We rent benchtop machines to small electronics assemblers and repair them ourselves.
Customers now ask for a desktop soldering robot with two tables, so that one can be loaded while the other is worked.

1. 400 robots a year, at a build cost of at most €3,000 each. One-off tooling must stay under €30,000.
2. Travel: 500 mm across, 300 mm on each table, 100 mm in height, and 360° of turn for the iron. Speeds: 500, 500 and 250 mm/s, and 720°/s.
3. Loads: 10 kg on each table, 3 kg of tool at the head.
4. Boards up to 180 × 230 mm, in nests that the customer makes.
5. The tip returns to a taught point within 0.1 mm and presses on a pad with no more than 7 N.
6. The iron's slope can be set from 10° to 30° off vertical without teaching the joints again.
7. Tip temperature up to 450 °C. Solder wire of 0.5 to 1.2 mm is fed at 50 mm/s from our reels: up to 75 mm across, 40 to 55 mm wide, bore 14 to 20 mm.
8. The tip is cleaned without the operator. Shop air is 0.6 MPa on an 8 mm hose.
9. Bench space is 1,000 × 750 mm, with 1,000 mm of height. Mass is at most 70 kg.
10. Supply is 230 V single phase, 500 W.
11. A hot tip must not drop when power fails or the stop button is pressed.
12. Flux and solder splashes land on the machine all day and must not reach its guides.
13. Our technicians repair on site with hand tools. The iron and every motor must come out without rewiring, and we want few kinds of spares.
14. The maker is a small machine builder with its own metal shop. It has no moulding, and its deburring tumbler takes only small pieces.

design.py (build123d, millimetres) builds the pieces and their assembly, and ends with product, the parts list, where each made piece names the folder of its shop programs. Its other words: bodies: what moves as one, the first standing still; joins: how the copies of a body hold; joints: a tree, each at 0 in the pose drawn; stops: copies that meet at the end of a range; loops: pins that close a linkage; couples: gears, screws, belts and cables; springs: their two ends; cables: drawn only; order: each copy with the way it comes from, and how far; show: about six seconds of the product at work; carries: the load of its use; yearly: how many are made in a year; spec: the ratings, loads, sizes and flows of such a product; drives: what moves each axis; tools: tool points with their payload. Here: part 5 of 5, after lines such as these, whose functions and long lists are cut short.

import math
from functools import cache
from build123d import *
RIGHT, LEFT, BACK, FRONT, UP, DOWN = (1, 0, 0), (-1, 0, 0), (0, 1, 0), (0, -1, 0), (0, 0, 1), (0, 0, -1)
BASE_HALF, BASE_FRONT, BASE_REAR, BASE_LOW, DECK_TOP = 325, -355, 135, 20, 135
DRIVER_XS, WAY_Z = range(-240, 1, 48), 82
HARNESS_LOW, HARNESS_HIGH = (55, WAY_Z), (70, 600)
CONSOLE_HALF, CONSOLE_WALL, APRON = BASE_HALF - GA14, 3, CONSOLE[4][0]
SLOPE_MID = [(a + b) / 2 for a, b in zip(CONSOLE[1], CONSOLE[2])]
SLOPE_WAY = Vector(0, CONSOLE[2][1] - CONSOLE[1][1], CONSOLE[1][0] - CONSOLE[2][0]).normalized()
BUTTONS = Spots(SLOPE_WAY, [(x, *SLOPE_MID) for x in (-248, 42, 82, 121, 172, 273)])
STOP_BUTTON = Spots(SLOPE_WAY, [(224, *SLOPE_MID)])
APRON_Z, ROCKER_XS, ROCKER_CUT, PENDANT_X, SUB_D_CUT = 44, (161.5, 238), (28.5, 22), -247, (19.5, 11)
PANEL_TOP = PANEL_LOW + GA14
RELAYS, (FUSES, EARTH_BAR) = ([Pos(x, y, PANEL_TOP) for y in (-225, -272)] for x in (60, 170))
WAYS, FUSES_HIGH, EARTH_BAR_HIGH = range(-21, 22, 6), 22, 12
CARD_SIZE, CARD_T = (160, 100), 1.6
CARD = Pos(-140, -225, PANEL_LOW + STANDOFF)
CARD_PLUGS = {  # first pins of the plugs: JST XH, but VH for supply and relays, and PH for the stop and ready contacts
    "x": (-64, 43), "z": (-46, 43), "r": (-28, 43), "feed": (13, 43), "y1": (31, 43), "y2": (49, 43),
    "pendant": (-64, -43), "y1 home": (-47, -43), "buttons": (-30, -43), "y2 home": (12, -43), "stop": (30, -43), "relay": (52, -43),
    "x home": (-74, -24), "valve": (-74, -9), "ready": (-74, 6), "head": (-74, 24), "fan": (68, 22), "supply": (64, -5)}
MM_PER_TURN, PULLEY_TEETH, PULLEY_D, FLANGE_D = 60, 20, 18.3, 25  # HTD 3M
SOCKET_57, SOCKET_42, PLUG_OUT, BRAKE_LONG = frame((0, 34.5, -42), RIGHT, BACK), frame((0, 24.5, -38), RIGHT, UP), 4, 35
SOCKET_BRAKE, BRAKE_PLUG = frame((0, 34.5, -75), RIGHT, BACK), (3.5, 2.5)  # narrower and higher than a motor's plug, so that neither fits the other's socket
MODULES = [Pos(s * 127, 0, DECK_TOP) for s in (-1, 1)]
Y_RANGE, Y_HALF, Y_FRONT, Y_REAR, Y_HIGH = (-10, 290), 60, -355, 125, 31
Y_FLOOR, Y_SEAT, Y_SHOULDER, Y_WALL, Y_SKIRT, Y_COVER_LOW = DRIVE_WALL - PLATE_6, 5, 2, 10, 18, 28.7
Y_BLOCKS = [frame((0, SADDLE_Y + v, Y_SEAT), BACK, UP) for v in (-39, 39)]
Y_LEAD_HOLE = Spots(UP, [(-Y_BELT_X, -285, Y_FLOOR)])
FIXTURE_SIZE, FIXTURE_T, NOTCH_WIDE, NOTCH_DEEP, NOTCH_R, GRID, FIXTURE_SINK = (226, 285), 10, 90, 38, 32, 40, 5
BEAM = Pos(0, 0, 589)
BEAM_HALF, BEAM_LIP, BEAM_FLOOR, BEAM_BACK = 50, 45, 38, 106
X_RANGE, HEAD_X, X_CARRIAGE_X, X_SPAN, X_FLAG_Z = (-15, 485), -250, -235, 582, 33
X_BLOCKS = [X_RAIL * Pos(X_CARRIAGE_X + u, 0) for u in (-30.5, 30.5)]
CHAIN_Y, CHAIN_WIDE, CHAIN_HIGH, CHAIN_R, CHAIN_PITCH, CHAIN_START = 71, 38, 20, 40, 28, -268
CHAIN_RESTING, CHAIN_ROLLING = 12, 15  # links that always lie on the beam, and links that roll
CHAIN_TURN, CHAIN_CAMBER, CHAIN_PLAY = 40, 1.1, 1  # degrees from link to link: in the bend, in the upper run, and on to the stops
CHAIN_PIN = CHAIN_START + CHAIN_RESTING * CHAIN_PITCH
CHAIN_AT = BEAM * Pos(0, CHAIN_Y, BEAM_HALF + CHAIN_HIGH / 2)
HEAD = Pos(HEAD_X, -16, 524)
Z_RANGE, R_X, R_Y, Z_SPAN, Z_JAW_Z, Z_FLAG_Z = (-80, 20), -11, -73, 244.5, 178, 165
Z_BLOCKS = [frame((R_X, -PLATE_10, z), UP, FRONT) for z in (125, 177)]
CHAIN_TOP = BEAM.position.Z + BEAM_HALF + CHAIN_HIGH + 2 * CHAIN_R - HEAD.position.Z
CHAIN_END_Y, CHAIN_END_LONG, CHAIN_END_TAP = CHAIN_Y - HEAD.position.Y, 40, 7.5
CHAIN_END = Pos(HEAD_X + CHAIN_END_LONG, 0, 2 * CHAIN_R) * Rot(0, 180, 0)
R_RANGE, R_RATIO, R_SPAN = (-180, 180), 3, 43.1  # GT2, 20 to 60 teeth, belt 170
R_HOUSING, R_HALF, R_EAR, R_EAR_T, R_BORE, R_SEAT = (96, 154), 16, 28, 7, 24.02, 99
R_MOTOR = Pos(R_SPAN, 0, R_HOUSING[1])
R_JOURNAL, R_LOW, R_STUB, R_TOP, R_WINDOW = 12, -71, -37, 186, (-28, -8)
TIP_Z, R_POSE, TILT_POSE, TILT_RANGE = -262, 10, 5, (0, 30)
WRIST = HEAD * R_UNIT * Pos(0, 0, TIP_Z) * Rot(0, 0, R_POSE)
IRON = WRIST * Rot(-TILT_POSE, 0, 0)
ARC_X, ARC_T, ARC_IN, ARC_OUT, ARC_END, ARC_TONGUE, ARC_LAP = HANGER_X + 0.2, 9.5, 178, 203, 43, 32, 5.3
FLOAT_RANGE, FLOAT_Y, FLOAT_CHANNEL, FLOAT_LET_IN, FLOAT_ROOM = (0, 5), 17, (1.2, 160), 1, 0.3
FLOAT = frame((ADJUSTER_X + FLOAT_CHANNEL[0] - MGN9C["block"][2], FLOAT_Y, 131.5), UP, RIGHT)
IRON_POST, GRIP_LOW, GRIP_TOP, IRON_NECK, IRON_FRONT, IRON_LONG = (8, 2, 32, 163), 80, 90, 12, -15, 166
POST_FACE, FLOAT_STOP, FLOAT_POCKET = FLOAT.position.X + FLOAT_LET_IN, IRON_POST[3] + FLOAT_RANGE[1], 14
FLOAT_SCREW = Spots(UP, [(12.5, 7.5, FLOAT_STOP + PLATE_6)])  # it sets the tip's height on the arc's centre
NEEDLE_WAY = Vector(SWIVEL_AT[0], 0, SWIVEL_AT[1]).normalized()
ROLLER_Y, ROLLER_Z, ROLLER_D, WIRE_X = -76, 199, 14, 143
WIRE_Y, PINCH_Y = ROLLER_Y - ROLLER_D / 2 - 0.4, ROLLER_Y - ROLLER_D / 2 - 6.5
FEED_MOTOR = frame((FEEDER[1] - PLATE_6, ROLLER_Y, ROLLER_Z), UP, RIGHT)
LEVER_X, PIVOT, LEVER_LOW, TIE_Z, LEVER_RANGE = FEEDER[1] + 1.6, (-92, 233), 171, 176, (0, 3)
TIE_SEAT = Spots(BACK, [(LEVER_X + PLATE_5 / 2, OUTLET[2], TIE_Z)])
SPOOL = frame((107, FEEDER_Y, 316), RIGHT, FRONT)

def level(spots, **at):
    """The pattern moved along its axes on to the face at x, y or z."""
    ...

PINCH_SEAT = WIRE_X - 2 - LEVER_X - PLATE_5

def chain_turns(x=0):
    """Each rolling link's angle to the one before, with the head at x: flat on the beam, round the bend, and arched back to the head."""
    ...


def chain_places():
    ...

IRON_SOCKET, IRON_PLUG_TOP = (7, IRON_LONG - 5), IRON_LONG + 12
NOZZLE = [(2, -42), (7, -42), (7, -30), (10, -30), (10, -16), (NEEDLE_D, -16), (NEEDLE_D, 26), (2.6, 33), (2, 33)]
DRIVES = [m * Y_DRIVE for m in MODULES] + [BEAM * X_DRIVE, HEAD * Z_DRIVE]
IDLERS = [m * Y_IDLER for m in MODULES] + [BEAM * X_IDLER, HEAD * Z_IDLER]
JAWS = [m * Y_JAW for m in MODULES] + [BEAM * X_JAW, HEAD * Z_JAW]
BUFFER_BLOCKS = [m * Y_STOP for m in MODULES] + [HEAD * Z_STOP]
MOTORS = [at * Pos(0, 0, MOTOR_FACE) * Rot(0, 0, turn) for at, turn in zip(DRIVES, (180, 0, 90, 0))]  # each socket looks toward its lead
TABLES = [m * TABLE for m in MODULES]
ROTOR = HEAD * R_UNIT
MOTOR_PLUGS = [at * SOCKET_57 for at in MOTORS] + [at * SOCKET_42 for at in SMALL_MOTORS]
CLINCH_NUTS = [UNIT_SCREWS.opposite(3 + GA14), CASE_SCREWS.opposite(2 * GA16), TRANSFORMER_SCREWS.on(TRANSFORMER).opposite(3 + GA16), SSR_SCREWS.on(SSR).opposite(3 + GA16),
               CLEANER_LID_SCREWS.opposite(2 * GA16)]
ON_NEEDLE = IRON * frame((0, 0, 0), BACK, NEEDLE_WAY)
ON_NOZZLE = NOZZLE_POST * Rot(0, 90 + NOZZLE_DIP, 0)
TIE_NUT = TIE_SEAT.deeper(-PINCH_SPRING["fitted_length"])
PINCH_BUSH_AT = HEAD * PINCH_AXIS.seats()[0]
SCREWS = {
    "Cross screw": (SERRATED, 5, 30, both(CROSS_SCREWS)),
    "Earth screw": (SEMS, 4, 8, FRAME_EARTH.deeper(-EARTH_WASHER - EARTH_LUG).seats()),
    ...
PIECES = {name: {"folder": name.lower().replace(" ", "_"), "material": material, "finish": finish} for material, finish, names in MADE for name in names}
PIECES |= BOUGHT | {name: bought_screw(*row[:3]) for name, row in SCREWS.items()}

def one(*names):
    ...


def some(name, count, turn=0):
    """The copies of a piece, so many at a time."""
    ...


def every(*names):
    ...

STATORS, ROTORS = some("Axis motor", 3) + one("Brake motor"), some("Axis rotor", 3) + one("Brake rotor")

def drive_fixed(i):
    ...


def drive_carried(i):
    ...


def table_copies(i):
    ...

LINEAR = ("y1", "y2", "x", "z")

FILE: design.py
BELTS = ("Y belt-1", "Y belt-2", "X belt-1", "Z belt-1")
LINKS = [f"link {i + 1}" for i in range(CHAIN_ROLLING)]
BODIES = {
    "frame": one("Right side"),
    "left table": table_copies(0),
    "right table": table_copies(1),
    "head": drive_carried(2) + drive_fixed(3) + some("X block", 2) + some("Jaw screw", 2) + some("Feeder arm", 2) + some("Guide post", 2) + some("Knurled nut", 2)
    + ["Small motor-2", "Motor plug-6", "Large bush-18", "Buffer block-3"] + some("Buffer screw", 2, 2) + some("Short buffer", 2, 1) + some("Small bush", 2)
    + one("X carriage", "Back plate", "Head cover", "Head lid", "Head floor", "Slide prop", "Brake plug", "Motor box", "Chain bracket", "Chain end", "Z rail", "Z belt", "Terminal block",
          "Feeder plate", "Inner cheek", "Outer cheek", "Feeder cover", "Pivot bush", "Pinch spring", "Outlet block", "Jam sensor", "Runout sensor", "Socket plate",
          "Sensor socket", "Spool spindle", "Spool collar", "Spool spring", "Spool nut")
    + every("X block screw", "Head screw", "Head cover screw", "Lid screw", "Junction screw", "Z rail screw", "Chain end screw", "Chain bracket screw", "Arm screw",
            "Feeder plate screw", "Cheek screw", "Feeder cover screw", "Feed motor screw", "Pivot screw", "Outlet screw", "Outlet set screw", "Runout screw", "Spindle screw"),
    "slide": drive_carried(3) + some("Z block", 2) + some("Jaw screw", 2, 1) + some("R outer ring", 2) + some("Switch screw", 2, 4) + ["Motor plug-5", "Home switch-5"]
    + one("Z slide", "R housing", "R motor plate", "R wave spring", "R belt", "Small motor") + every("Z block screw", "R housing screw", "R plate screw", "R motor screw"),
    "wrist": some("R inner ring", 2) + some("Wrist dowel", 3) + one("R shaft", "R inner sleeve", "R spacer", "R flag", "R nut", "R pulley", "Shaft clamp", "Clamp cap", "Hanger")
    + every("R pulley screw", "Clamp screw", "Hanger screw", "Slot screw"),
    "holder": one("Arc", "Adjusting plate", "Float block", "Float stop", "Float spring") + every("Tongue screw", "Post screw", "Float stop screw"),
    "iron": one("Iron post", "Float rail", "Iron clamp", "Iron handle", "Iron grip", "Iron plug", "Heater", "Tip", "Barrel", "Needle rod", "Needle link", "Needle swivel", "Needle", "Tube ferrule")
    + every("Float rail screw", "Float screw", "Iron clamp screw", "Iron pinch screw", "Needle screw"),
    "r rotor": one("Small rotor", "R pinion", "R pinion screw"),
    "feed rotor": ["Small rotor-2", *one("Feed roller", "Roller screw")],
    "lever": one("Pinch lever", "Release tab", "Pinch bush", "Pinch inner ring", "Pinch axle", "Tie screw", "Tie washer", "Tie nut"),
    "pinch roller": one("Pinch roller"),
    "spool": one("Spool", "Solder coil"),
    **{f"{name} rotor": [ROTORS[i]] + some("Drive pulley", 1, i) + some("Pulley screw", 1, i) for i, name in enumerate(LINEAR)},
    **{f"{name} idler": some("Idler wheel", 1, i) + some("Idler outer ring", 2, i) for i, name in enumerate(LINEAR)},
    **{name: some("Chain link", 1, i) for i, name in enumerate(LINKS)},
}


def point(at, *local):
    return [round(v, 3) + 0 for v in (at * Pos(*local)).position]


def way_of(at, way=UP):
    return [round(v, 5) + 0 for v in (at * Pos(*way)).position - at.position]


def joint(name, kind, on, moves, at, way=UP, **more):
    return {"name": name, "type": kind, "on": on, "moves": moves, "at": point(at), "axis": way_of(at, way), **more}


# Left of X 130 the card limits Z and R: the iron goes down only into the cleaner's mouth, and the arc is not turned toward the left column.
# Right of X 460 it keeps R out of -60 to -30, where a far tilted iron's holder points at the right column.
# The axes home in the order Z, R, X, Y; R turns toward zero from the side that its flag shows, which is away from the column.
# The flag reads alike at both ends of R's range: there the side counts that the card stored when the drivers' rail fell.
JOINTS = [
    joint("y1", "slide", "frame", "left table", MODULES[0] * Y_BLOCKS[0], RIGHT, range=Y_RANGE),
    joint("y2", "slide", "frame", "right table", MODULES[1] * Y_BLOCKS[0], RIGHT, range=Y_RANGE),
    joint("x", "slide", "frame", "head", BEAM * X_BLOCKS[0], RIGHT, range=X_RANGE),
    joint("z", "slide", "head", "slide", HEAD * Z_BLOCKS[0], RIGHT, range=Z_RANGE),
    joint("r", "hinge", "slide", "wrist", ROTOR * Pos(0, 0, R_SEAT), range=R_RANGE),
    joint("tilt", "hinge", "wrist", "holder", WRIST * Pos(ARC_X, 0), LEFT, range=TILT_RANGE, holds_by=one("Slot screw", "Arc")),
    joint("float", "slide", "holder", "iron", IRON * FLOAT, RIGHT, range=FLOAT_RANGE),
    joint("r rotor", "hinge", "slide", "r rotor", ROTOR * R_MOTOR),
    joint("feed", "hinge", "head", "feed rotor", HEAD * FEED_MOTOR),
    # Drawn shut, as without wire; 0.5 to 1.2 wire opens it 0.6 to 2 degrees
    joint("lever", "hinge", "head", "lever", HEAD * Pos(LEVER_X, *PIVOT), LEFT, range=LEVER_RANGE),
    joint("pinch roller", "hinge", "lever", "pinch roller", PINCH_BUSH_AT * Pos(0, 0, PINCH_SEAT)),
    joint("spool", "hinge", "head", "spool", HEAD * SPOOL, holds_by=one("Spool collar", "Spool")),
    *[joint(f"{name} {part}", "hinge", "head" if name == "z" else "frame", f"{name} {part}", at[i]) for i, name in enumerate(LINEAR) for part, at in (("rotor", DRIVES), ("idler", IDLERS))],
    *[joint(link, "hinge", before, link, at, FRONT, range=[round(end - turn, 2) for end in (-CHAIN_PLAY * (before != "frame"), CHAIN_TURN + CHAIN_PLAY)], limp=True)
      for before, link, at, turn in zip(["frame"] + LINKS, LINKS, chain_places(), chain_turns())],
]
COUPLES = [
    *[{"follows": f"{name} rotor", "drive": name, "ratio": (1 if name == "z" else -1) * 360 / MM_PER_TURN, "between": some("Drive pulley", 1, i) + some("Belt jaw", 1, i), "belt": BELTS[i]}
      for i, name in enumerate(LINEAR)],
    *[{"follows": f"{name} idler", "drive": f"{name} rotor", "between": some("Idler wheel", 1, i) + some("Drive pulley", 1, i), "belt": BELTS[i]} for i, name in enumerate(LINEAR)],
    {"follows": "r rotor", "drive": "r", "ratio": R_RATIO, "between": one("R pinion", "R pulley"), "belt": "R belt-1"},
    # The wire between the rollers turns the pinch roller
    {"follows": "pinch roller", "drive": "feed", "between": one("Pinch roller", "Feed roller"), "friction": True},
]
NUTS = some("Clinch nut", sum(len(spots.points) for spots in CLINCH_NUTS))
PANEL_NUTS, LIP_NUTS, FLOOR_NUTS, LID_NUTS = NUTS[:-12], NUTS[-12:-8], NUTS[-8:-2], NUTS[-2:]
JOINS = [
    *[[copy, "Electrical panel-1", "press"] for copy in some("Standoff", 6) + PANEL_NUTS],
    *[[copy, "Bottom panel-1", "press"] for copy in some("Panel standoff", 5)],
    *[[f"Slot strip-{i + 1}", "Left side-1" if i > 1 else "Right side-1", "snap"] for i in range(4)],
    *[[f"Hole plug-{i + 1}", "Left column-1" if i > 3 else "Right column-1", "press"] for i in range(8)],
    *[[copy, wall, "snap"] for copy, wall in zip(some("Grommet", 3) + one("Tube grommet"), one("Rear panel", "Rear panel", "Controller cover", "Cleaner box"))],
    ["Column grommet-1", "Left column-1", "snap"], ["Large bush-17", "Left column-1", "press"], ["Large bush-18", "Back plate-1", "press"], ["Long bush-1", "Left side-1", "press"],
    *[[f"Large bush-{i + 1}", f"Cross member-{i // 8 + 1}", "press"] for i in range(16)],
    *[[copy, wall, "press"] for copy, wall in zip(one("Beam bush") + some("Small bush", 5), one("Beam", "Feeder plate", "Feeder plate", "Deck", "Deck", "Deck"))],
    *[[copy, wall, "press"] for copy, wall in zip(some("Earth stud", 6), one("Electrical panel", "Controller chassis", "Controller chassis", "Controller cover", "Rear panel", "Console"))],
    *[[copy, "Console-1", "snap"] for copy in some("Rocker switch", 2)],
    *[[copy, "Controller cover-1", "snap"] for copy in one("Heater switch", "PID module")],
    ["Sensor socket-1", "Socket plate-1", "snap"],
    ["Brake plug-1", "Brake motor-1", "press"],  # pushed home by hand
    ["Pendant plug-1", "Pendant socket-1", "press"],  # it is pushed on by hand and held by its two thumb screws
    *[[f"Idler outer ring-{i + 1}", f"Idler wheel-{i // 2 + 1}", "glue"] for i in range(8)],  # with retaining compound
    *[[f"Dowel-{i + 1}", f"Table-{i // 2 + 1}", "press"] for i in range(4)],
    *[[copy, "R housing-1", "glue"] for copy in some("R outer ring", 2)],  # with retaining compound
    *[[copy, "Shaft clamp-1", "press"] for copy in some("Wrist dowel", 3)],
    *[[copy, unit, "press"] for copy, unit in zip(some("Motor plug", 6) + one("Iron plug"), STATORS + some("Small motor", 2) + one("Iron grip"))],  # pushed home by hand
    *[[copy, "Outer cheek-1", "press"] for copy in some("Guide post", 2)],
    *[[copy, "Controller chassis-1", "press"] for copy in LIP_NUTS + FLOOR_NUTS],
    *[[copy, "Cleaner box-1", "press"] for copy in LID_NUTS],
    ["Shaft clamp-1", "R shaft-1", "clamp"], ["Clamp cap-1", "R shaft-1", "clamp"], ["Iron clamp-1", "Iron handle-1", "clamp"],
    ["Dross tray-1", "Cleaner box-1", "rests"],
]


# ---- Order of assembly
def put(way, travel, *copies):
    return [{"put": [c for item in copies for c in ([item] if isinstance(item, str) else item)], "from": list(way), "travel": travel}]


def driven(name, count=None, turn=0):
    """Screws go in along their own axes."""
    long, seats = SCREWS[name][2:]
    ways = {}
    for copy in some(name, count or len(seats), turn):
        ways.setdefault(tuple(way_of(seats[int(copy.rpartition("-")[2]) - 1])), []).append(copy)
    return [step for way, copies in ways.items() for step in put(way, long + 2, copies)]


def group(name, way, travel, *steps):
    return [{"group": name, "steps": [s for part in steps for s in part]}] + put(way, travel, "@" + name)


def laid_in(copy):
    """An endless belt is looped over its wheels while one of them is still loose, and tensioned by sliding the motor; it stands as wound in place"""
    return [{"put": [copy], "in_place": "wound"}]


def earthed(n, way):
    return put(-Vector(way), 15, f"Earth stud-{n}") + [step for name in ("washer", "lug", "nut") for step in put(way, 15, f"Earth {name}-{n}")]


def plugged(i):
    return put(way_of(MOTOR_PLUGS[i]), 8, some("Motor plug", 1, i))


def buffer_steps(i, copy):
    at = BUFFER_BLOCKS[i]
    return group(f"buffer {i + 1}", way_of(at), 30, put(UP, 10, some("Buffer block", 1, i)), put(way_of(at, LEFT), 10, copy)) + driven("Buffer screw", 2, i)


def guide_steps(name, way, along, travel, count, i=0):
    return put(way, 40, some(f"{name} rail", 1, i)) + driven(f"{name} rail screw", count, i) + [s for k in (2, 1) for s in put(along, travel, f"{name} block-{2 * i + k}")]


def drive_steps(i):
    up, down = way_of(DRIVES[i]), way_of(DRIVES[i], DOWN)
    lower, upper = (put(way, 20, f"Idler inner ring-{2 * i + k}", f"Idler outer ring-{2 * i + k}") for k, way in ((1, down), (2, up)))
    # The clamp is tightened on the belt at the bench, in view, and goes in with it; here it follows the belt
    clamp = group(f"{LINEAR[i]} clamp", up, 40, put(up, 10, some("Belt jaw", 1, i)), put(way_of(JAWS[i], FRONT), 10, some("Belt plate", 1, i)), driven("Belt screw", 2, i))
    return (put(up, 40, some("Home switch", 1, i)) + driven("Switch screw", 2, i)
            + group(f"{LINEAR[i]} motor", down, 110, put(up, 10, STATORS[i], ROTORS[i]), plugged(i), put(up, 35, some("Motor mount", 1, i)),
                    driven("Motor screw", 4, i), put(up, 30, some("Drive pulley", 1, i)), driven("Pulley screw", 1, i))
            + driven("Mount screw", 4, i) + put(up, 40, f"Idler spacer-{2 * i + 1}")
            + group(f"{LINEAR[i]} idler", up, 40, put(up, 10, some("Idler wheel", 1, i)), upper, put(down, 20, f"Idler spacer-{2 * i + 2}"), lower)
            + laid_in(BELTS[i]) + put(up, 30, some("Idler shim", 1, i)) + driven("Idler screw", 1, i) + clamp)


def carriage_steps(i, carriage):
    return put(UP, 10, carriage) + put(way_of(DRIVES[i], DOWN), 25, some("Home flag", 1, i)) + driven("Flag screw", 2, i)


def module_steps(i):
    return (put(UP, 20, some("Y body", 1, i)) + driven("Y body screw", 6, i) + guide_steps("Y", UP, FRONT, 200, 11, i) + buffer_steps(i, f"Buffer-{2 * i + 1}") + drive_steps(i)
            + group(f"saddle {i + 1}", UP, 40, carriage_steps(i, some("Y saddle", 1, i))) + driven("Y block screw", 8, i) + driven("Y jaw screw", 2, i)
            + put(FRONT, 10, some("Y end plate", 1, i)) + group(f"rear plate {i + 1}", BACK, 20, put(UP, 10, some("Y rear plate", 1, i)), put(FRONT, 10, f"Buffer-{2 * i + 2}"))
            + put(UP, 30, some("Y cover", 1, i)) + driven("Y end screw", 8, i)
            + group(f"table {i + 1}", UP, 20, put(UP, 10, some("Table", 1, i)), put(UP, 15, some("Dowel", 2, i))) + driven("Table screw", 4, i))


def fixture_steps(i):
    return (group(f"fixture {i + 1}", UP, 15, put(UP, 10, some("Fixture", 1, i)), put(UP, 15, some("Corner stop", 4, i)), driven("Stop screw", 8, i))
            + driven("Fixture screw", 4, i))


def column_steps(i, name, out):
    return (put(BACK, 140, some("Nut bar", 2, i)) + group(f"column {i + 1}", out, 40, put(UP, 10, name), put(-Vector(out), 10, some("Short buffer", 1, i)))
            + driven("Column bolt", 4, i) + put(out, 10, some("Hole plug", 4, i)) + put(out, 10, some("Slot strip", 2, i)) + put(UP, 10, some("Column cap", 1, i)) + driven("Column cap screw", 2, i))


SLOPE_IN = list(-SLOPE_WAY)
I_UP, I_DOWN, I_RIGHT, I_LEFT, I_FRONT = (way_of(IRON, way) for way in (UP, DOWN, RIGHT, LEFT, FRONT))
ORDER = (
    # Base
    put(UP, 10, "Right side-1") + put(LEFT, 50, some("Cross member", 2)) + put(BACK, 10, "Earth washer-7") + put(BACK, 10, "Earth lug-7") + driven("Earth screw")
    + driven("Cross screw", 4) + put(LEFT, 50, "Left side-1") + driven("Cross screw", 4, 1)
    + put(FRONT, 8, some("Large bush", 16)) + put(DOWN, 12, some("Foot", 4))
    + put(UP, 20, "Deck-1") + driven("Deck screw") + put(DOWN, 10, some("Small bush", 5)[2:]) + module_steps(0) + module_steps(1)
    # Bridge
    + column_steps(1, "Left column-1", LEFT) + put(RIGHT, 8, "Large bush-17") + put(RIGHT, 40, "Long bush-1")
    + group("beam", RIGHT, 30, put(UP, 10, "Beam-1"), put(FRONT, 15, "Beam bush-1"), guide_steps("X", FRONT, LEFT, 200, 11), drive_steps(2), put(BACK, 10, "Motor hatch-1"), driven("Hatch screw"),
            group("x carriage", FRONT, 50, carriage_steps(2, "X carriage-1")), driven("X block screw"), driven("Jaw screw", 2))
    + driven("Beam screw", 7, 1) + column_steps(0, "Right column-1", RIGHT) + driven("Beam screw", 7) + put(FRONT, 30, "X cover-1") + driven("X cover screw")
    + put(BACK, 10, "Column grommet-1")
    # Head
    + group("head", FRONT, 130, put(UP, 10, "Back plate-1"), put(FRONT, 15, "Large bush-18"), guide_steps("Z", FRONT, DOWN, 230, 8), buffer_steps(2, "Short buffer-3"), drive_steps(3),
            put(LEFT, 8, "Brake plug-1"), put(BACK, 30, "Terminal block-1"), driven("Junction screw"), put(RIGHT, 50, some("Feeder arm", 2)), driven("Arm screw"),
            group("chain end", BACK, 110, put(UP, 10, "Chain bracket-1"), put(DOWN, 10, "Chain end-1"), driven("Chain end screw")), driven("Chain bracket screw"))
    + driven("Head screw") + put(RIGHT, 60, "Cable chain-1") + driven("Chain screw")
    + [{"put": [copy], "in_place": "opened"} for copy in some("Chain link", CHAIN_ROLLING)]  # each link's cheeks spring over the next one's studs
    + group("z slide", FRONT, 40, carriage_steps(3, "Z slide-1")) + driven("Z block screw") + driven("Jaw screw", 2, 1)
    + put(FRONT, 20, "Home switch-5") + driven("Switch screw", 2, 4)
    + group("r spindle", FRONT, 40, put(UP, 10, "R housing-1"), put(UP, 65, "R inner ring-1", "R outer ring-1"), put(UP, 50, "R inner sleeve-1"),
            put(UP, 10, "R inner ring-2", "R outer ring-2"), put(DOWN, 100, "R shaft-1"), put(UP, 40, "R wave spring-1"), put(UP, 40, "R motor plate-1"), driven("R plate screw"), put(UP, 40, "R spacer-1"),
            put(UP, 30, "R pulley-1"), driven("R pulley screw"), put(UP, 15, "R flag-1"), put(UP, 12, "R nut-1"))
    + driven("R housing screw") + put(DOWN, 30, "Small motor-1", "Small rotor-1") + plugged(4)
    + put(UP, 25, "R pinion-1") + driven("R pinion screw") + laid_in("R belt-1") + driven("R motor screw")
    + put(UP, 10, "Head lid-1") + group("head floor", DOWN, 95, put(UP, 10, "Head floor-1"), put(UP, 10, "Short buffer-4"), put(UP, 10, "Slide prop-1")) + driven("Lid screw")
    + put(FRONT, 110, "Head cover-1") + put(BACK, 110, "Motor box-1") + driven("Head cover screw")
    # Iron
    + group("hanger", way_of(WRIST, BACK), 20, put(UP, 10, "Shaft clamp-1"), put(way_of(WRIST, FRONT), 15, "Wrist dowel-3"),
            put(way_of(WRIST, RIGHT), 10, some("Wrist dowel", 2)), put(way_of(WRIST, RIGHT), 10, "Hanger-1"), driven("Hanger screw"))
    + put(way_of(WRIST, FRONT), 15, "Clamp cap-1") + driven("Clamp screw")
    + group("iron", I_RIGHT, 30, put(UP, 10, "Arc-1"), put(I_RIGHT, 10, "Adjusting plate-1"), driven("Tongue screw"),
            group("float", I_LEFT, 10, put(UP, 10, "Iron post-1"), put(I_RIGHT, 10, "Float rail-1"), driven("Float rail screw"), put(I_UP, 50, "Float block-1")), driven("Post screw"),
            put(I_UP, 20, "Float spring-1"), put(I_LEFT, 25, "Float stop-1"), driven("Float stop screw"), driven("Float screw"),
            put(I_DOWN, 10, "Iron clamp-1"), driven("Iron clamp screw"), put(I_UP, 80, one("Iron handle", "Iron grip", "Heater")), driven("Iron pinch screw"),
            put(I_DOWN, 30, "Tip-1"), put(I_DOWN, 85, "Barrel-1"), put(I_UP, 65, "Needle rod-1"), put(I_DOWN, 15, "Needle link-1"),
            group("needle", I_FRONT, 25, put(UP, 10, "Needle swivel-1"), put(way_of(IRON, -NEEDLE_WAY), 30, "Needle-1"), put(way_of(ON_NEEDLE), 10, "Tube ferrule-1")),
            driven("Needle screw"))
    + driven("Slot screw") + put(I_UP, 8, "Iron plug-1")
    # Wire feeder
    + put(FRONT, 20, "Feeder plate-1") + put(FRONT, 10, some("Small bush", 2)) + driven("Feeder plate screw")
    + group("feeder", FRONT, 20, put(UP, 10, "Outer cheek-1"), put(RIGHT, 10, some("Guide post", 2)), put(LEFT, 30, "Small motor-2", "Small rotor-2"), driven("Feed motor screw"), plugged(5),
            put(RIGHT, 25, "Feed roller-1"), driven("Roller screw"), put(RIGHT, 30, "Runout sensor-1"), driven("Runout screw"),
            put(RIGHT, 10, "Pivot bush-1"), put(RIGHT, 30, "Pinch lever-1"), driven("Pivot screw"), put(RIGHT, 12, some("Knurled nut", 2)), put(FRONT, 20, "Pinch bush-1"),
            put(RIGHT, 10, "Pinch inner ring-1", "Pinch roller-1"), driven("Pinch axle"), put(RIGHT, 30, "Outlet block-1"), driven("Outlet screw"),
            put(DOWN, 30, "Jam sensor-1"), driven("Outlet set screw"), put(FRONT, 10, "Release tab-1"), driven("Tie screw"), put(BACK, 25, "Pinch spring-1"), put(BACK, 12, "Tie washer-1"), put(BACK, 12, "Tie nut-1"),
            put(BACK, 30, "Socket plate-1"), driven("Feeder cover screw", 4, 1), put(RIGHT, 15, "Sensor socket-1"))
    + put(FRONT, 90, "Inner cheek-1") + driven("Cheek screw") + put(FRONT, 85, "Feeder cover-1") + driven("Feeder cover screw", 4)
    + put(FRONT, 20, "Spool spindle-1") + driven("Spindle screw") + put(FRONT, 100, "Spool-1", "Solder coil-1") + put(FRONT, 35, "Spool collar-1")
    + put(FRONT, 30, "Spool spring-1") + put(FRONT, 20, "Spool nut-1")
    # Console, rear panel, temperature controller, cleaner, fixtures
    + put(FRONT, 15, some("Console bracket", 2)) + driven("Bracket screw")
    + group("console", FRONT, 70, put(UP, 10, "Console-1"), earthed(6, UP), put(SLOPE_WAY, 40, some("Push button", 6)), put(SLOPE_WAY, 40, one("Stop switch", "Stop mushroom")),
            put(SLOPE_IN, 32, some("Button nut", 6), "Stop nut-1"), put(FRONT, 25, "Rocker switch-1", "Green rocker-1"), put(FRONT, 25, "Rocker switch-2", "Red rocker-1"),
            put(BACK, 15, "Pendant socket-1"), put(FRONT, 10, some("Jack post", 2)), put(FRONT, 10, "Pendant plug-1"))
    + driven("Console screw") + put(RIGHT, 10, "Console cap-1") + put(LEFT, 10, "Console cap-2") + driven("End cap screw")

    + group("rear", BACK, 55, put(UP, 10, "Rear panel-1"), earthed(5, FRONT), put(FRONT, 10, "Fan-1"), driven("Fan screw"), put(BACK, 50, one("Mains inlet", "Air regulator")), driven("Inlet screw"),
            put(FRONT, 10, some("Inlet nut", 4)), put(BACK, 10, some("Grommet", 2), "Gland-1"), put(FRONT, 10, "Gland nut-1"))
    + driven("Rear screw")
    + group("controller", LEFT, 20, put(UP, 10, "Controller chassis-1"), put(RIGHT, 10, LIP_NUTS), put(DOWN, 10, FLOOR_NUTS), earthed(2, UP), earthed(3, UP),
            put(UP, 20, one("Heater transformer", "Solid state relay")), put(UP, 100, every("Transformer screw")))
    + put(RIGHT, 20, "Strap plate-1") + put(LEFT, 20, some("Strap bar", 2)) + driven("Strap bolt")
    + group("controller cover", LEFT, 145, put(UP, 10, "Controller cover-1"), put(FRONT, 85, one("PID module", "PID keypad")), put(FRONT, 25, one("Heater switch", "Heater rocker")),
            put(BACK, 10, "Grommet-3", "Gland-2", "Gland-3"), put(FRONT, 10, "Gland nut-2", "Gland nut-3"), earthed(4, FRONT))
    + driven("Case screw")
    + group("cleaner", UP, 10, put(UP, 10, "Cleaner box-1"), put(DOWN, 5, LID_NUTS, "Tube grommet-1"), put(LEFT, 50, "Air valve-1"), driven("Valve screw"),
            put(FRONT, 10, "Nozzle holder-1"), driven("Holder screw"), put(BACK, 10, some("Holder nut", 2)),
            put(UP, 35, "Nozzle post-1"), put(way_of(ON_NOZZLE, DOWN), 45, "Air nozzle-1"), driven("Nozzle screw"))
    + driven("Cleaner screw") + put(UP, 20, "Cleaner lid-1") + driven("Cleaner lid screw")
    + group("tray", LEFT, 60, put(UP, 10, "Dross tray-1"), put(LEFT, 10, "Tray knob-1"), driven("Knob screw"))
    + fixture_steps(0) + fixture_steps(1)
    # Electrics: the robot stands on trestles with the floor lying under it, until every lead is plugged in and the drivers are set
    + group("floor", DOWN, 120, put(UP, 10, "Bottom panel-1"), put(DOWN, 15, some("Panel standoff", 5)),
            group("electrics", UP, 20, put(UP, 10, "Electrical panel-1"), put(DOWN, 15, some("Standoff", 6), PANEL_NUTS), earthed(1, UP),
                  put(UP, 20, some("Stepper driver", 6), some("Power relay", 2), one("Power supply", "Fuse block", "Earth bar", "Controller card")), driven("Unit screw"), driven("Supply screw")),
            driven("Panel screw"))
    + driven("Bottom screw")
)

def cable(d, finish, *legs):
    """Runs straight from point to point, with every corner rounded; a leg is a body and its points."""
    bodies, points = zip(*[(body, Vector(p)) for body, leg in legs for p in leg])
    runs = [b - a for a, b in zip(points, points[1:])]
    through = [(bodies[0], points[0], runs[0])]
    for body, corner, a, b in zip(bodies[1:], points[1:], runs, runs[1:]):
        reach = 3.3 * d * math.tan(math.radians(a.get_angle(b)) / 2)
        through += [(body, corner - a.normalized() * reach, a), (body, corner + b.normalized() * reach, b)] if reach > 0.5 else [(body, corner, a)]
    return stations(d, finish, through + [(bodies[-1], points[-1], runs[-1])])


def stations(d, finish, through):
    return {"d": d, "finish": finish, "through": [[body, [round(v, 2) for v in Vector(at)], [round(v, 3) for v in Vector(way).normalized()]] for body, at, way in through]}


def hanging(lead, *through):
    """A cable carried on in a free curve."""
    return {**lead, "through": lead["through"] + stations(0, "", through)["through"]}


def joined(first, *more):
    return {**first, "through": [s for lead in (first, *more) for s in lead["through"]]}


def fixed(d, finish, *points):
    return cable(d, finish, ("frame", points))


def on_head(*points):
    return [HEAD.position + Vector(p) for p in points]


def plug(name, pin=0):
    """Where a lead enters its plug on the controller card."""
    u, v = CARD_PLUGS[name]
    return CARD.position + Vector(u + 2.5 * pin, v, CARD_T + 6)


def to_plug(name, z, pin=0):
    x, y, low = plug(name, pin)
    return [(x, y, z), (x, y, low)]


BLACK_LEAD, GREY_LEAD, RED_LEAD, EARTH_LEAD, PALE_TUBE = "black rubber", "grey plastic", "red plastic", "green plastic", "#d8d8dc plastic"
DRIVER_X = dict(zip(("x", "z", "r", "feed", "y1", "y2"), DRIVER_XS))
DRIVER_IN, DRIVER_OUT, CHAIN_LOW, CHAIN_UP = -133, -17, BEAM.position.Z + BEAM_HALF + CHAIN_HIGH / 2, HEAD.position.Z + CHAIN_TOP - CHAIN_HIGH / 2


def riser(row, lane):
    """From the base up the left column into the beam, in one of two rows of three."""
    x, step = -347 + 6 * row, 6 * row - 3
    low, high = HARNESS_LOW[0] + 5.5 * lane, HARNESS_HIGH[0] + 5.5 * lane
    return [(-280, low, WAY_Z + step), (x, low, WAY_Z + step), (x, high, HARNESS_HIGH[1] - step)]


def from_driver(name, row, lane):
    x, (_, y, z) = DRIVER_X[name] + 7, riser(row, lane)[0]
    return [(x, DRIVER_OUT, z), (x, y, z), *riser(row, lane)[1:]]


def chained(d, finish, start, lane, *legs):
    """Out of the beam's top, through the chain and on to the head."""
    y, x = CHAIN_Y + 5.5 * lane, -296 + 2 * lane
    lower = fixed(d, finish, *start, (x, *start[-1][1:]), (x, y, CHAIN_LOW), (CHAIN_PIN - CHAIN_PITCH / 2, y, CHAIN_LOW))
    body, first = legs[0]
    upper = cable(d, finish, (body, [(HEAD_X + CHAIN_END_LONG / 2, y, CHAIN_UP), (first[0].X, y, CHAIN_UP), *first]), *legs[1:])
    return joined(hanging(lower, *[(link, point(at, CHAIN_PITCH / 2, 5.5 * lane), way_of(at, RIGHT)) for link, at in zip(LINKS, chain_places())]), upper)


def to_motor(i, straight):
    return [Vector(point(MOTOR_PLUGS[i], 0, 0, PLUG_OUT + z)) for z in (straight, 0)]


def to_way(unit, high, i, v, z):
    x, y, low = point(unit, WAYS[i], v, high)
    return [(x, y, z), (x, y, low)]


def to_fuse(i, z, v=0):
    """The fused ways are the front row of terminals; feeds and 0 V are the rear one."""
    return to_way(FUSES, FUSES_HIGH, i, v, z)


def earth_lead(i, z, *points):
    return fixed(2.5, EARTH_LEAD, *points, *to_way(EARTH_BAR, EARTH_BAR_HIGH, i, 0, z))


def on_wrist(body, at, way):
    return body, point(WRIST, *at), way_of(WRIST, way)


def from_button(x, lane):
    rear = Vector(x, *SLOPE_MID) - SLOPE_WAY * 32
    y, z, (x_pin, y_pin, _) = -360 + 4 * lane, 75 + 2.5 * lane, plug("buttons", lane)
    corner = rear - SLOPE_WAY * ((rear.Z - z) / SLOPE_WAY.Z)
    way = DRIVER_X["r"] - 6 + 2.5 * lane
    return fixed(1.8, GREY_LEAD, rear, corner, (way, y, z), (way, -305, z), *to_plug("buttons", z, lane))


def y_home(name, module):
    x, y, _ = Y_LEAD_HOLE.on(module).points[0]
    return fixed(2.5, BLACK_LEAD, (x, y + 17, DECK_TOP + Y_FLOOR + 2.5), (x, y, DECK_TOP + Y_FLOOR + 2.5), (x, y, 112), *to_plug(name, 112))


# Rails
#   230 V, 6 A fuse: inlet > red rocker (both poles) > power supply, and on through both poles of the second relay to the temperature controller.
#   24 V, 14.6 A, power supply: 2.5 mm2 to the fuse block's two feeds, one direct and one through the first relay.
#     Direct: a 2 A fuse and 0.34 mm2 to the controller card (0.7 A with relay coils, valve, fan and sensors).
#     Through the relay: a 5 A fuse and 0.75 mm2 to each of six drivers (about 9 A with all motors at peak), and a 1 A fuse for Z's brake.
#   5 V, 0.5 A, converter on the card: processor, and the drivers' step, direction and enable inputs.
#   24 V AC, 6.5 A, 8 A fuse: heater rocker > transformer > solid state relay, which the PID module fires > the module's terminals > iron.
#     The iron's lead has two heater cores, the thermocouple's pair and an earth for the tip. From the head's terminal block on it is a silicone
#     wear part, tied at both ends of the R shaft's bore: a loop of 360 in the head gives Z and R, and one of 230 before the iron's plug the tilt.
# Motors: drivers 1 to 6 are X, Z, R, feed, Y1, Y2; 4.2 A peak each, for 3 A (X, Y, Z: 4 x 0.5 mm2) and 1.5 A (R, feed: 4 x 0.34 mm2). No encoders.
# Z's brake, 0.2 A: its fuse > the card's supply plug > two cores of the head's lead > terminal block > the brake's plug. The card measures the
#   drivers' rail at its supply plug. It lifts the brake once the rail is up and the driver has had its time to start, and lets it fall in as soon as the rail sags.
# Inputs of the card: Y1, Y2 and X home switches by their own leads; Z and R home, run-out and jam sensors by the head's terminal block and one lead
#   through the chain; six push buttons; the stop button's second contact; the pendant socket (RS-232); "ready" from the PID module.
# Outputs of the card: fan, air valve, brake, and the two relays' coils, fed through the green rocker and the stop button: either cuts drives and heater.
#   After a stop the card keeps the relays off until reset is pressed, and then homes.
# Plugs at the card, by series and pins, so that no lead fits where it would do harm: supply VH 3, relays VH 2, stop PH 3, ready PH 2,
#   fan and valve XH 2, home switches XH 3, drivers XH 4, pendant XH 5, buttons XH 7, head XH 8.
# Earth: inlet > earth bar, and from the bar one wire each to rear panel, cross member, electrical panel, power supply, console, and by the third
#   core of its mains lead the temperature controller's chassis, whose second stud serves its cover. Each lug takes one wire, and lies on a toothed
#   washer on a pad that is masked from the coat. Serrated screws bond sides and columns to the cross member.
# A lead of several cores is drawn as one, without its ferrules, and without the loop of 300 that lets the floor down with all plugged in
SUPPLY_Z, RELAY_Z, LUG_Z = PANEL_TOP + 18, PANEL_TOP + 47, PANEL_TOP + 1.5
STOP_REAR = STOP_BUTTON.deeper(34).points[0]
CABLES = [
    # Mains and 24 V
    fixed(6, BLACK_LEAD, (243, 91.5, WAY_Z), (243, -345, WAY_Z), (243, -362, 50), (243, -385, 50)),
    fixed(6, BLACK_LEAD, (233, -385, 50), (235, -362, 50), (235, -345, WAY_Z), (235, -150, WAY_Z), (54, -118, WAY_Z), (54, -118, SUPPLY_Z)),
    fixed(5, BLACK_LEAD, (54, -113, SUPPLY_Z), (54, -113, 112), (44, -281, 112), (44, -281, RELAY_Z)),
    earth_lead(7, 75, (256, 91.5, 75), (256, 70, 75), (240, 35, 75), (240, -272, 75)),
    earth_lead(6, 80, (243, -179, LUG_Z), (228, -190, 80), (228, -260, 80)),
    earth_lead(5, 85, (211, 134.1, 45), (200, 70, 48), (163, 40, 85), (163, -150, 85), (215, -190, 85), (215, -255, 85)),
    earth_lead(4, 90, (196, 12, 58), (185, 45, 66), (157, 45, 80), (157, -30, 80), (157, -150, 90), (208, -192, 90), (208, -250, 90)),
    earth_lead(3, 76, (268, -374, 24.5), (266, -362, 55), (239, -348, 76), (239, -295, 76), (185, -290, 76)),
    earth_lead(1, 110, (54, -108, SUPPLY_Z), (54, -108, 110)),
    earth_lead(0, 105, (78, -281, RELAY_Z), (80, -279, 105)),
    fixed(4, RED_LEAD, (54, -60, SUPPLY_Z), (54, -60, 95), (44, -216, 95), (44, -216, RELAY_Z)),
    fixed(4, RED_LEAD, (76, -216, RELAY_Z), (76, -216, 101), *to_fuse(0, 101, 12)),
    fixed(4, BLACK_LEAD, (54, -50, SUPPLY_Z), (54, -50, 106), *to_fuse(3, 106, 12)),
    fixed(4, RED_LEAD, (54, -70, SUPPLY_Z), (54, -70, 97), *to_fuse(7, 97, 12)),
    *[fixed(3.5, RED_LEAD, (x + 10, DRIVER_IN, 76), (x + 10, -190 + 4 * i, 76), (to_fuse(i, 76)[0][0] + 3, -190 + 4 * i, 76), *to_fuse(i, 76)) for i, x in enumerate(DRIVER_XS)],
    fixed(3.5, RED_LEAD, *to_fuse(7, 82)[::-1], (120, -248.5, 82), (10, -248.5, 82), *to_plug("supply", 82)),
    # Step and direction, motors
    *[fixed(3, GREY_LEAD, (x + 10, DRIVER_IN, 96), (x + 10, -150 - abs(x + 120) / 12, 96), *to_plug(name, 96)) for name, x in DRIVER_X.items()],
    fixed(4.5, BLACK_LEAD, (DRIVER_X["y1"] + 7, DRIVER_OUT, WAY_Z), *to_motor(0, 18)),
    fixed(4.5, BLACK_LEAD, (DRIVER_X["y2"] + 7, DRIVER_OUT, WAY_Z), *to_motor(1, 111)),
    fixed(4.5, BLACK_LEAD, *from_driver("x", 1, 1), (-200, 80, 597), *to_motor(2, 40)),
    chained(4.5, BLACK_LEAD, from_driver("z", 0, -1), -2, ("head", on_head((-38, 76, 240)) + to_motor(3, 18))),
    joined(chained(4, BLACK_LEAD, from_driver("r", 0, 0), -1, ("head", on_head((-36, 60, 228), (-36, -60, 228), (-36, -60, 300), (32, -48.5, 300), (32, -48.5, 280)))),
           cable(4, BLACK_LEAD, ("slide", to_motor(4, 85)))),
    chained(4, BLACK_LEAD, [(-89, DRIVER_OUT, 79), (-89, 44, 79), (-150, 44, 79), *riser(0, 1)], 0, ("head", on_head((-20, 30, ROLLER_Z), (106, 30, ROLLER_Z)) + to_motor(5, 18.35))),
    # Sensors
    y_home("y1 home", MODULES[0]), y_home("y2 home", MODULES[1]),
    fixed(2.5, BLACK_LEAD, *to_plug("x home", 100)[::-1], (-272, -200, 100), (-272, -12, 100), (-246, -4, 86), (-246, 49.5, 85), *riser(1, -1)[1:],
          (-312, 64.5, 597), (-312, 62, 622), (-312, 29, 622), (-301, 31, 627.5), (-294, 32, 627.5)),
    chained(4, GREY_LEAD, [*to_plug("head", 112)[::-1], (-216, -150, 112), (-216, -20, 100), (-197, -4, 86), (-197, 55, 85), *riser(1, 0)[1:]], 1,
            ("head", on_head((-44, 88, 258), (-46, 22, 258)))),
    cable(2.5, BLACK_LEAD, ("head", on_head((-37, -13, 198), (-37, -16, 238), (-37, 32, 236), (-30, 32, 264), (-30, 22, 264)))),
    joined(cable(2.5, BLACK_LEAD, ("head", on_head((-46, 22, 276), (-46, 36, 276), (-42, 36, 238), (-42, -26, 238), (-42, -26, 290), (-34, -48, 290), (-34, -48, 275)))),
           cable(2.5, BLACK_LEAD, ("slide", on_head((-34, -48, 205), (-34, -45, 177), (-24, -44, 177))))),
    cable(3, GREY_LEAD, ("head", on_head((-30, 22, 282), (-30, 38, 282), (-26, 38, 186), (88, 22, 186), (88, -41, 186), (105, -41, 177), (117.5, -41, 177)))),
    cable(1.5, GREY_LEAD, ("head", on_head((131, -65, 229), (137, -62, 222), (139, -41, 179), (126, -41, 178)))),
    cable(1.5, GREY_LEAD, ("head", on_head((WIRE_X, WIRE_Y + 5, 152), (WIRE_X, -60, 152), (WIRE_X, -41, 176), (126, -41, 176)))),
    cable(3, RED_LEAD, ("head", [Vector(point(MOTORS[3] * SOCKET_BRAKE, 0, 0, PLUG_OUT + z)) for z in (0, 12)] + on_head((-30, 60, 294), (-30, 22, 294)))),  # Z's brake
    # Console
    *[from_button(q.X, i) for i, q in enumerate(BUTTONS.points)],
    fixed(3, GREY_LEAD, (PENDANT_X, APRON + 15, APRON_Z), (PENDANT_X, -365, APRON_Z), (-240, -350, WAY_Z), (-240, -300, WAY_Z), *to_plug("pendant", WAY_Z)),
    fixed(2, RED_LEAD, *to_plug("relay", 60)[::-1], (10, -290, 76), (155, -300, 78), (155, -345, 78), (155, -365, APRON_Z), (155, -385, APRON_Z)),
    fixed(2, RED_LEAD, (168, -385, APRON_Z), (168, -368, APRON_Z), (STOP_REAR.X - 3, -362, 70), STOP_REAR - Vector(3, 0, 0)),
    fixed(2, RED_LEAD, STOP_REAR + Vector(3, 0, 0), (STOP_REAR.X + 3, -366, 82), (163, -345, 86), (163, -300, 86), (76, -234, 92), (76, -234, RELAY_Z)),
    fixed(2, BLACK_LEAD, (44, -234, RELAY_Z), (44, -234, 92), *to_plug("relay", 92, 1)),
    *[fixed(2, colour, (x, -234, RELAY_Z), (x, -234, 92), (x, -263, 92), (x, -263, RELAY_Z)) for x, colour in ((44, BLACK_LEAD), (76, RED_LEAD))],
    fixed(2.5, GREY_LEAD, STOP_REAR, (STOP_REAR.X, -364, 80), (158, -348, 88), (158, -300, 88), *to_plug("stop", 88)),
    *[fixed(1.6, colour, *to_plug("fan", 114, pin)[::-1], (26 + 2 * pin, -140, 114), (26 + 2 * pin, -20, 100), (2 * pin - 4, -8, 87), (2 * pin - 6, 122, 87), (0, 122 + 2 * pin, 76))
      for pin, colour in enumerate((RED_LEAD, BLACK_LEAD))],
    # Temperature controller and iron
    joined(fixed(5, BLACK_LEAD, (76, -281, RELAY_Z), (76, -281, 118), (32, -150, 118), (30, -20, 110), (-3, -6, 76), (-3, 40, 76), (-40, 120, 100), (-150, 120, 100), (-180, 106, 100), (-220, 106, 100), (-220, 160, 100)),
           stations(5, BLACK_LEAD, [("frame", (-250, 182, 120), (-0.7, 0, 0.7)), ("frame", (-304, 177, 173), (-0.6, 0, 0.8)), ("frame", (-381, 172, 293), (-0.4, -0.1, 0.9))]),
           fixed(5, BLACK_LEAD, (-385, 168, 320), (-385, 166, 350), (-385, 60, 350), (-385, 30, 280), (-392, -8, 280))),
    joined(fixed(4, BLACK_LEAD, *to_plug("ready", 70)[::-1], (-264, -170, 70), (-264, -8, 70), (-243, -2, 76), (-243, 30, 76), (-270, 90, 100), (-270, 142, 100)),
           stations(4, BLACK_LEAD, [("frame", (-335, 155, 132), (-0.7, 0, 0.7)), ("frame", (-362, 150, 196), (-0.2, 0, 1))]),
           fixed(4, BLACK_LEAD, (-371, 150, 260), (-385, 148, 375), (-385, 80, 375), (-410, 80, 400), (-410, 52, 400))),
    fixed(2.5, EARTH_LEAD, (-389, -7, 280), (-380, 12, 280), (-375, 8, 240), (-379, -12, 173)),
    fixed(2.5, EARTH_LEAD, (-379, 18, 173), (-372, 24, 265), (-420, 110, 330), (-437, 122.5, 350)),
    fixed(4, BLACK_LEAD, (-392, -8, 268), (-392, 16, 268), (-400, 22, 235), (-400, 46, 235)),
    fixed(4, RED_LEAD, (-443, 46, 225), (-443, 16, 225), (-443, 16, 196.5)),
    fixed(4, RED_LEAD, (-417, 16, 196.5), (-417, 16, 290), (-436, 90, 330), (-436, 90, 440), (-436, 52, 440)),
    fixed(4, BLACK_LEAD, (-398, -8, 274), (-398, 70, 290), (-430, 75, 392), (-430, 52, 392)),
    fixed(2.5, RED_LEAD, (-445, 52, 392), (-445, 66, 392), (-445, 60, 340), (-443, -12, 230), (-443, -12, 196.5)),
    fixed(4, RED_LEAD, (-450, 90, 251.5), (-450, 90, 440), (-450, 52, 440)),
    chained(5, BLACK_LEAD, [(-420, 52, 450), (-420, 80, 450), (-385, 95, 470), (-385, 166, 470), (-342.5, 146, 520), (-342.5, 77, 520), (-344, 77, 603)], 2,
            ("head", on_head((-52, 72, 300), (-46, 22, 300)))),
    joined(cable(5, BLACK_LEAD, ("head", on_head((-46, 22, 288), (-52, 48, 288), (-52, 48, 232), (-45, 15, 232), (-45, -84, 232), (-45, -84, 280), (R_X, R_Y, 280), (R_X, R_Y, 262)))),
           stations(5, BLACK_LEAD, [on_wrist("wrist", (0, 0, R_TOP - TIP_Z), DOWN), on_wrist("wrist", (0, 0, 254), DOWN), on_wrist("wrist", (0, 14.5, 238), (0, 1, -0.1)),
                                    on_wrist("wrist", (-12, 74, 230), (0, 1, -0.2)), on_wrist("wrist", (8, 96, 223), (1, 0, -0.25)), on_wrist("holder", (25, 70, 215), (-0.4, -1, -0.2)),
                                    on_wrist("iron", (5, 36, 202), (-0.35, -1, -0.5)), ("iron", point(IRON, 0, 0, IRON_PLUG_TOP), I_DOWN)])),
    # Solder wire, and its tube of 630, which can go half round the iron at the bottom of Z
    cable(0.8, "tin", ("head", on_head((131.5, WIRE_Y, 321), (WIRE_X, WIRE_Y, 250), (WIRE_X, WIRE_Y, 190)))),
    stations(4, PALE_TUBE, [*[("head", at, DOWN) for at in on_head((WIRE_X, WIRE_Y, 149), (WIRE_X, WIRE_Y, 139))], ("head", (-76, -131, 549), (0.2, -0.5, -0.9)),
                            ("head", (-67, -215, 458), (-0.5, -0.5, -0.7)), ("head", (-109, -239, 423), (-0.8, -0.2, -0.5)),
                            ("slide", (-190, -211, 392), (-0.9, 0.4, -0.3)), ("iron", (-263, -172, 367), (-0.7, 0.6, -0.3)), ("iron", (-303, -131, 344), (-0.7, 0.7, -0.1)),
                            *[("iron", point(ON_NEEDLE, 0, 0, z), way_of(ON_NEEDLE, DOWN)) for z in (79, 70)]]),
    # Tip cleaner
    *[hanging(fixed(2, GREY_LEAD, *to_plug("valve", 64, pin)[::-1], (u - 270, -180, 64), (u - 270, -10, 64), (u - 238, -6, 76), (u - 238, 40, 76), (u - 245, 100, 100), (u - 245, 145, 100)),
              ("frame", (u - 240, 150, 140), (0, -0.6, 0.8)), ("frame", (u - 262, 90, 160), (-0.3, -1, 0.1)), ("frame", (u - 278, 30.5, 166), FRONT)) for pin, u in enumerate((-1, 1))],
    stations(6, GREY_LEAD, [("frame", (-167, 158.5, 85), LEFT), ("frame", (-181, 158.5, 85), LEFT), ("frame", (-200, 150, 125), (0, -0.5, 0.9)), ("frame", (-230, 85, 163), (-0.7, -0.7, 0)),
                            ("frame", (-278, 30.5, 152), FRONT)]),
    joined(fixed(4, PALE_TUBE, (-272, 0.5, 160), (-266, -30, 160), (-266, -30, 112), (-276, -222, 112), (-276, -222, 172)),
           stations(4, PALE_TUBE, [("frame", point(ON_NOZZLE, 0, 0, NOZZLE[0][1]), way_of(ON_NOZZLE))])),
]


def traverse(seconds, **moves):
    """X moves from one place to another, and other axes with it."""
    count = math.ceil(abs(moves["x"][1] - moves["x"][0]) / 20)
    for i in range(1, count + 1):
        pose = {name: a + (b - a) * i / count for name, (a, b) in moves.items()}
        pose |= {link: now - drawn for n, (link, now, drawn) in enumerate(zip(LINKS, chain_turns(pose["x"]), chain_turns())) if n not in (6, 12, 14)}
        yield {"move": {name: round(value, 3) for name, value in pose.items()}, "seconds": round(seconds / count, 3), "steady": True}


product = {
    "name": "Twin-table soldering robot",
    "yearly": 400,
    "pieces": PIECES,
    "bodies": BODIES,
    "joins": JOINS,
    "joints": JOINTS,
    "couples": COUPLES,
    "stops": [{"joint": "tilt", "at": TILT_RANGE[0], "between": one("Arc", "Slot screw")}, {"joint": "tilt", "at": TILT_RANGE[1], "between": ["Arc-1", "Slot screw-2"]},
              {"joint": "float", "at": FLOAT_RANGE[0], "between": one("Float screw", "Float stop")}, {"joint": "float", "at": FLOAT_RANGE[1], "between": one("Iron post", "Float stop")},
              {"joint": "lever", "at": LEVER_RANGE[0], "between": one("Pinch roller", "Feed roller")}, {"joint": "lever", "at": LEVER_RANGE[1], "between": one("Tie screw", "Outlet block")}],
    "loops": [{"between": [LINKS[-1], "head"], "at": point(CHAIN_AT * CHAIN_END), "axis": FRONT}],
    "springs": [{"copy": "Float spring-1", **{end: [body, point(IRON, *level(FLOAT_SCREW, z=z).points[0])]
                                              for end, body, z in (("from", "iron", IRON_POST[3] - FLOAT_POCKET), ("to", "holder", FLOAT_STOP))}},
                {"copy": "Pinch spring-1", "from": ["head", point(HEAD, *TIE_SEAT.points[0])], "to": ["lever", point(HEAD, *TIE_NUT.points[0])]}],
    # 1.2 N m on a pitch radius of 9.55 holds 125 N, and gives 75 N at speed; R has 0.4 N m through 3 to 1.
    # Without power Z's brake holds 105 N; slide and payload weigh 50 N.
    "drives": [*[{"joint": name, "by": [STATORS[i], ROTORS[i]], "rated": 75, "peak": 125, "speed": 250 if name == "z" else 500, "brake": name == "z"} for i, name in enumerate(LINEAR)],
               {"joint": "r", "by": one("Small motor", "Small rotor"), "rated": 0.75, "peak": 1.2, "speed": 720},
               {"joint": "feed", "by": ["Small motor-2", "Small rotor-2"], "rated": 0.25, "peak": 0.4, "speed": 410}],
    "tools": [{"on": "Tip-1", "at": point(IRON), "payload_kg": 3}, *[{"on": f"Fixture-{i + 1}", "at": point(at, 0, 0, FIXTURE_T), "payload_kg": 10} for i, at in enumerate(TABLES)]],
    "carries": [{"on": [copy], "newtons": 100} for copy in some("Fixture", 2)],
    "cables": CABLES,
    "order": ORDER,
    "show": [
        *traverse(0.2, x=(0, -15)),
        {"move": {"z": -60}, "seconds": 0.4},  # the tip is blown clean
        {"move": {"z": 0}, "seconds": 0.4},
        *traverse(0.9, x=(-15, 110), y1=(0, 170), r=(0, -60)),
        {"move": {"z": -75, "feed": 120}, "seconds": 0.6},  # a joint on the left table
        {"move": {"z": -40}, "seconds": 0.3},
        *traverse(1.1, x=(110, 300), y2=(0, 200), r=(-60, 90)),
        {"move": {"z": -75, "feed": 240, "y1": 0}, "seconds": 0.6},
        {"move": {"y2": 130, "feed": 480}, "seconds": 0.6},  # a row is drag-soldered on the right one
        {"move": {"z": 0}, "seconds": 0.4},
        *traverse(1.1, x=(300, 0), y2=(130, 0), r=(90, 0)),
    ],
    "spec": {"grams": 62000, "size": [855, None, 874], "volts": 230, "watts": 500, "hot": {"Heater-1": 450, "Iron grip-1": 60},
             "mates": [["Motor mount-1", "NEMA 23"], ["Outer cheek-1", "NEMA 17"]]},
}
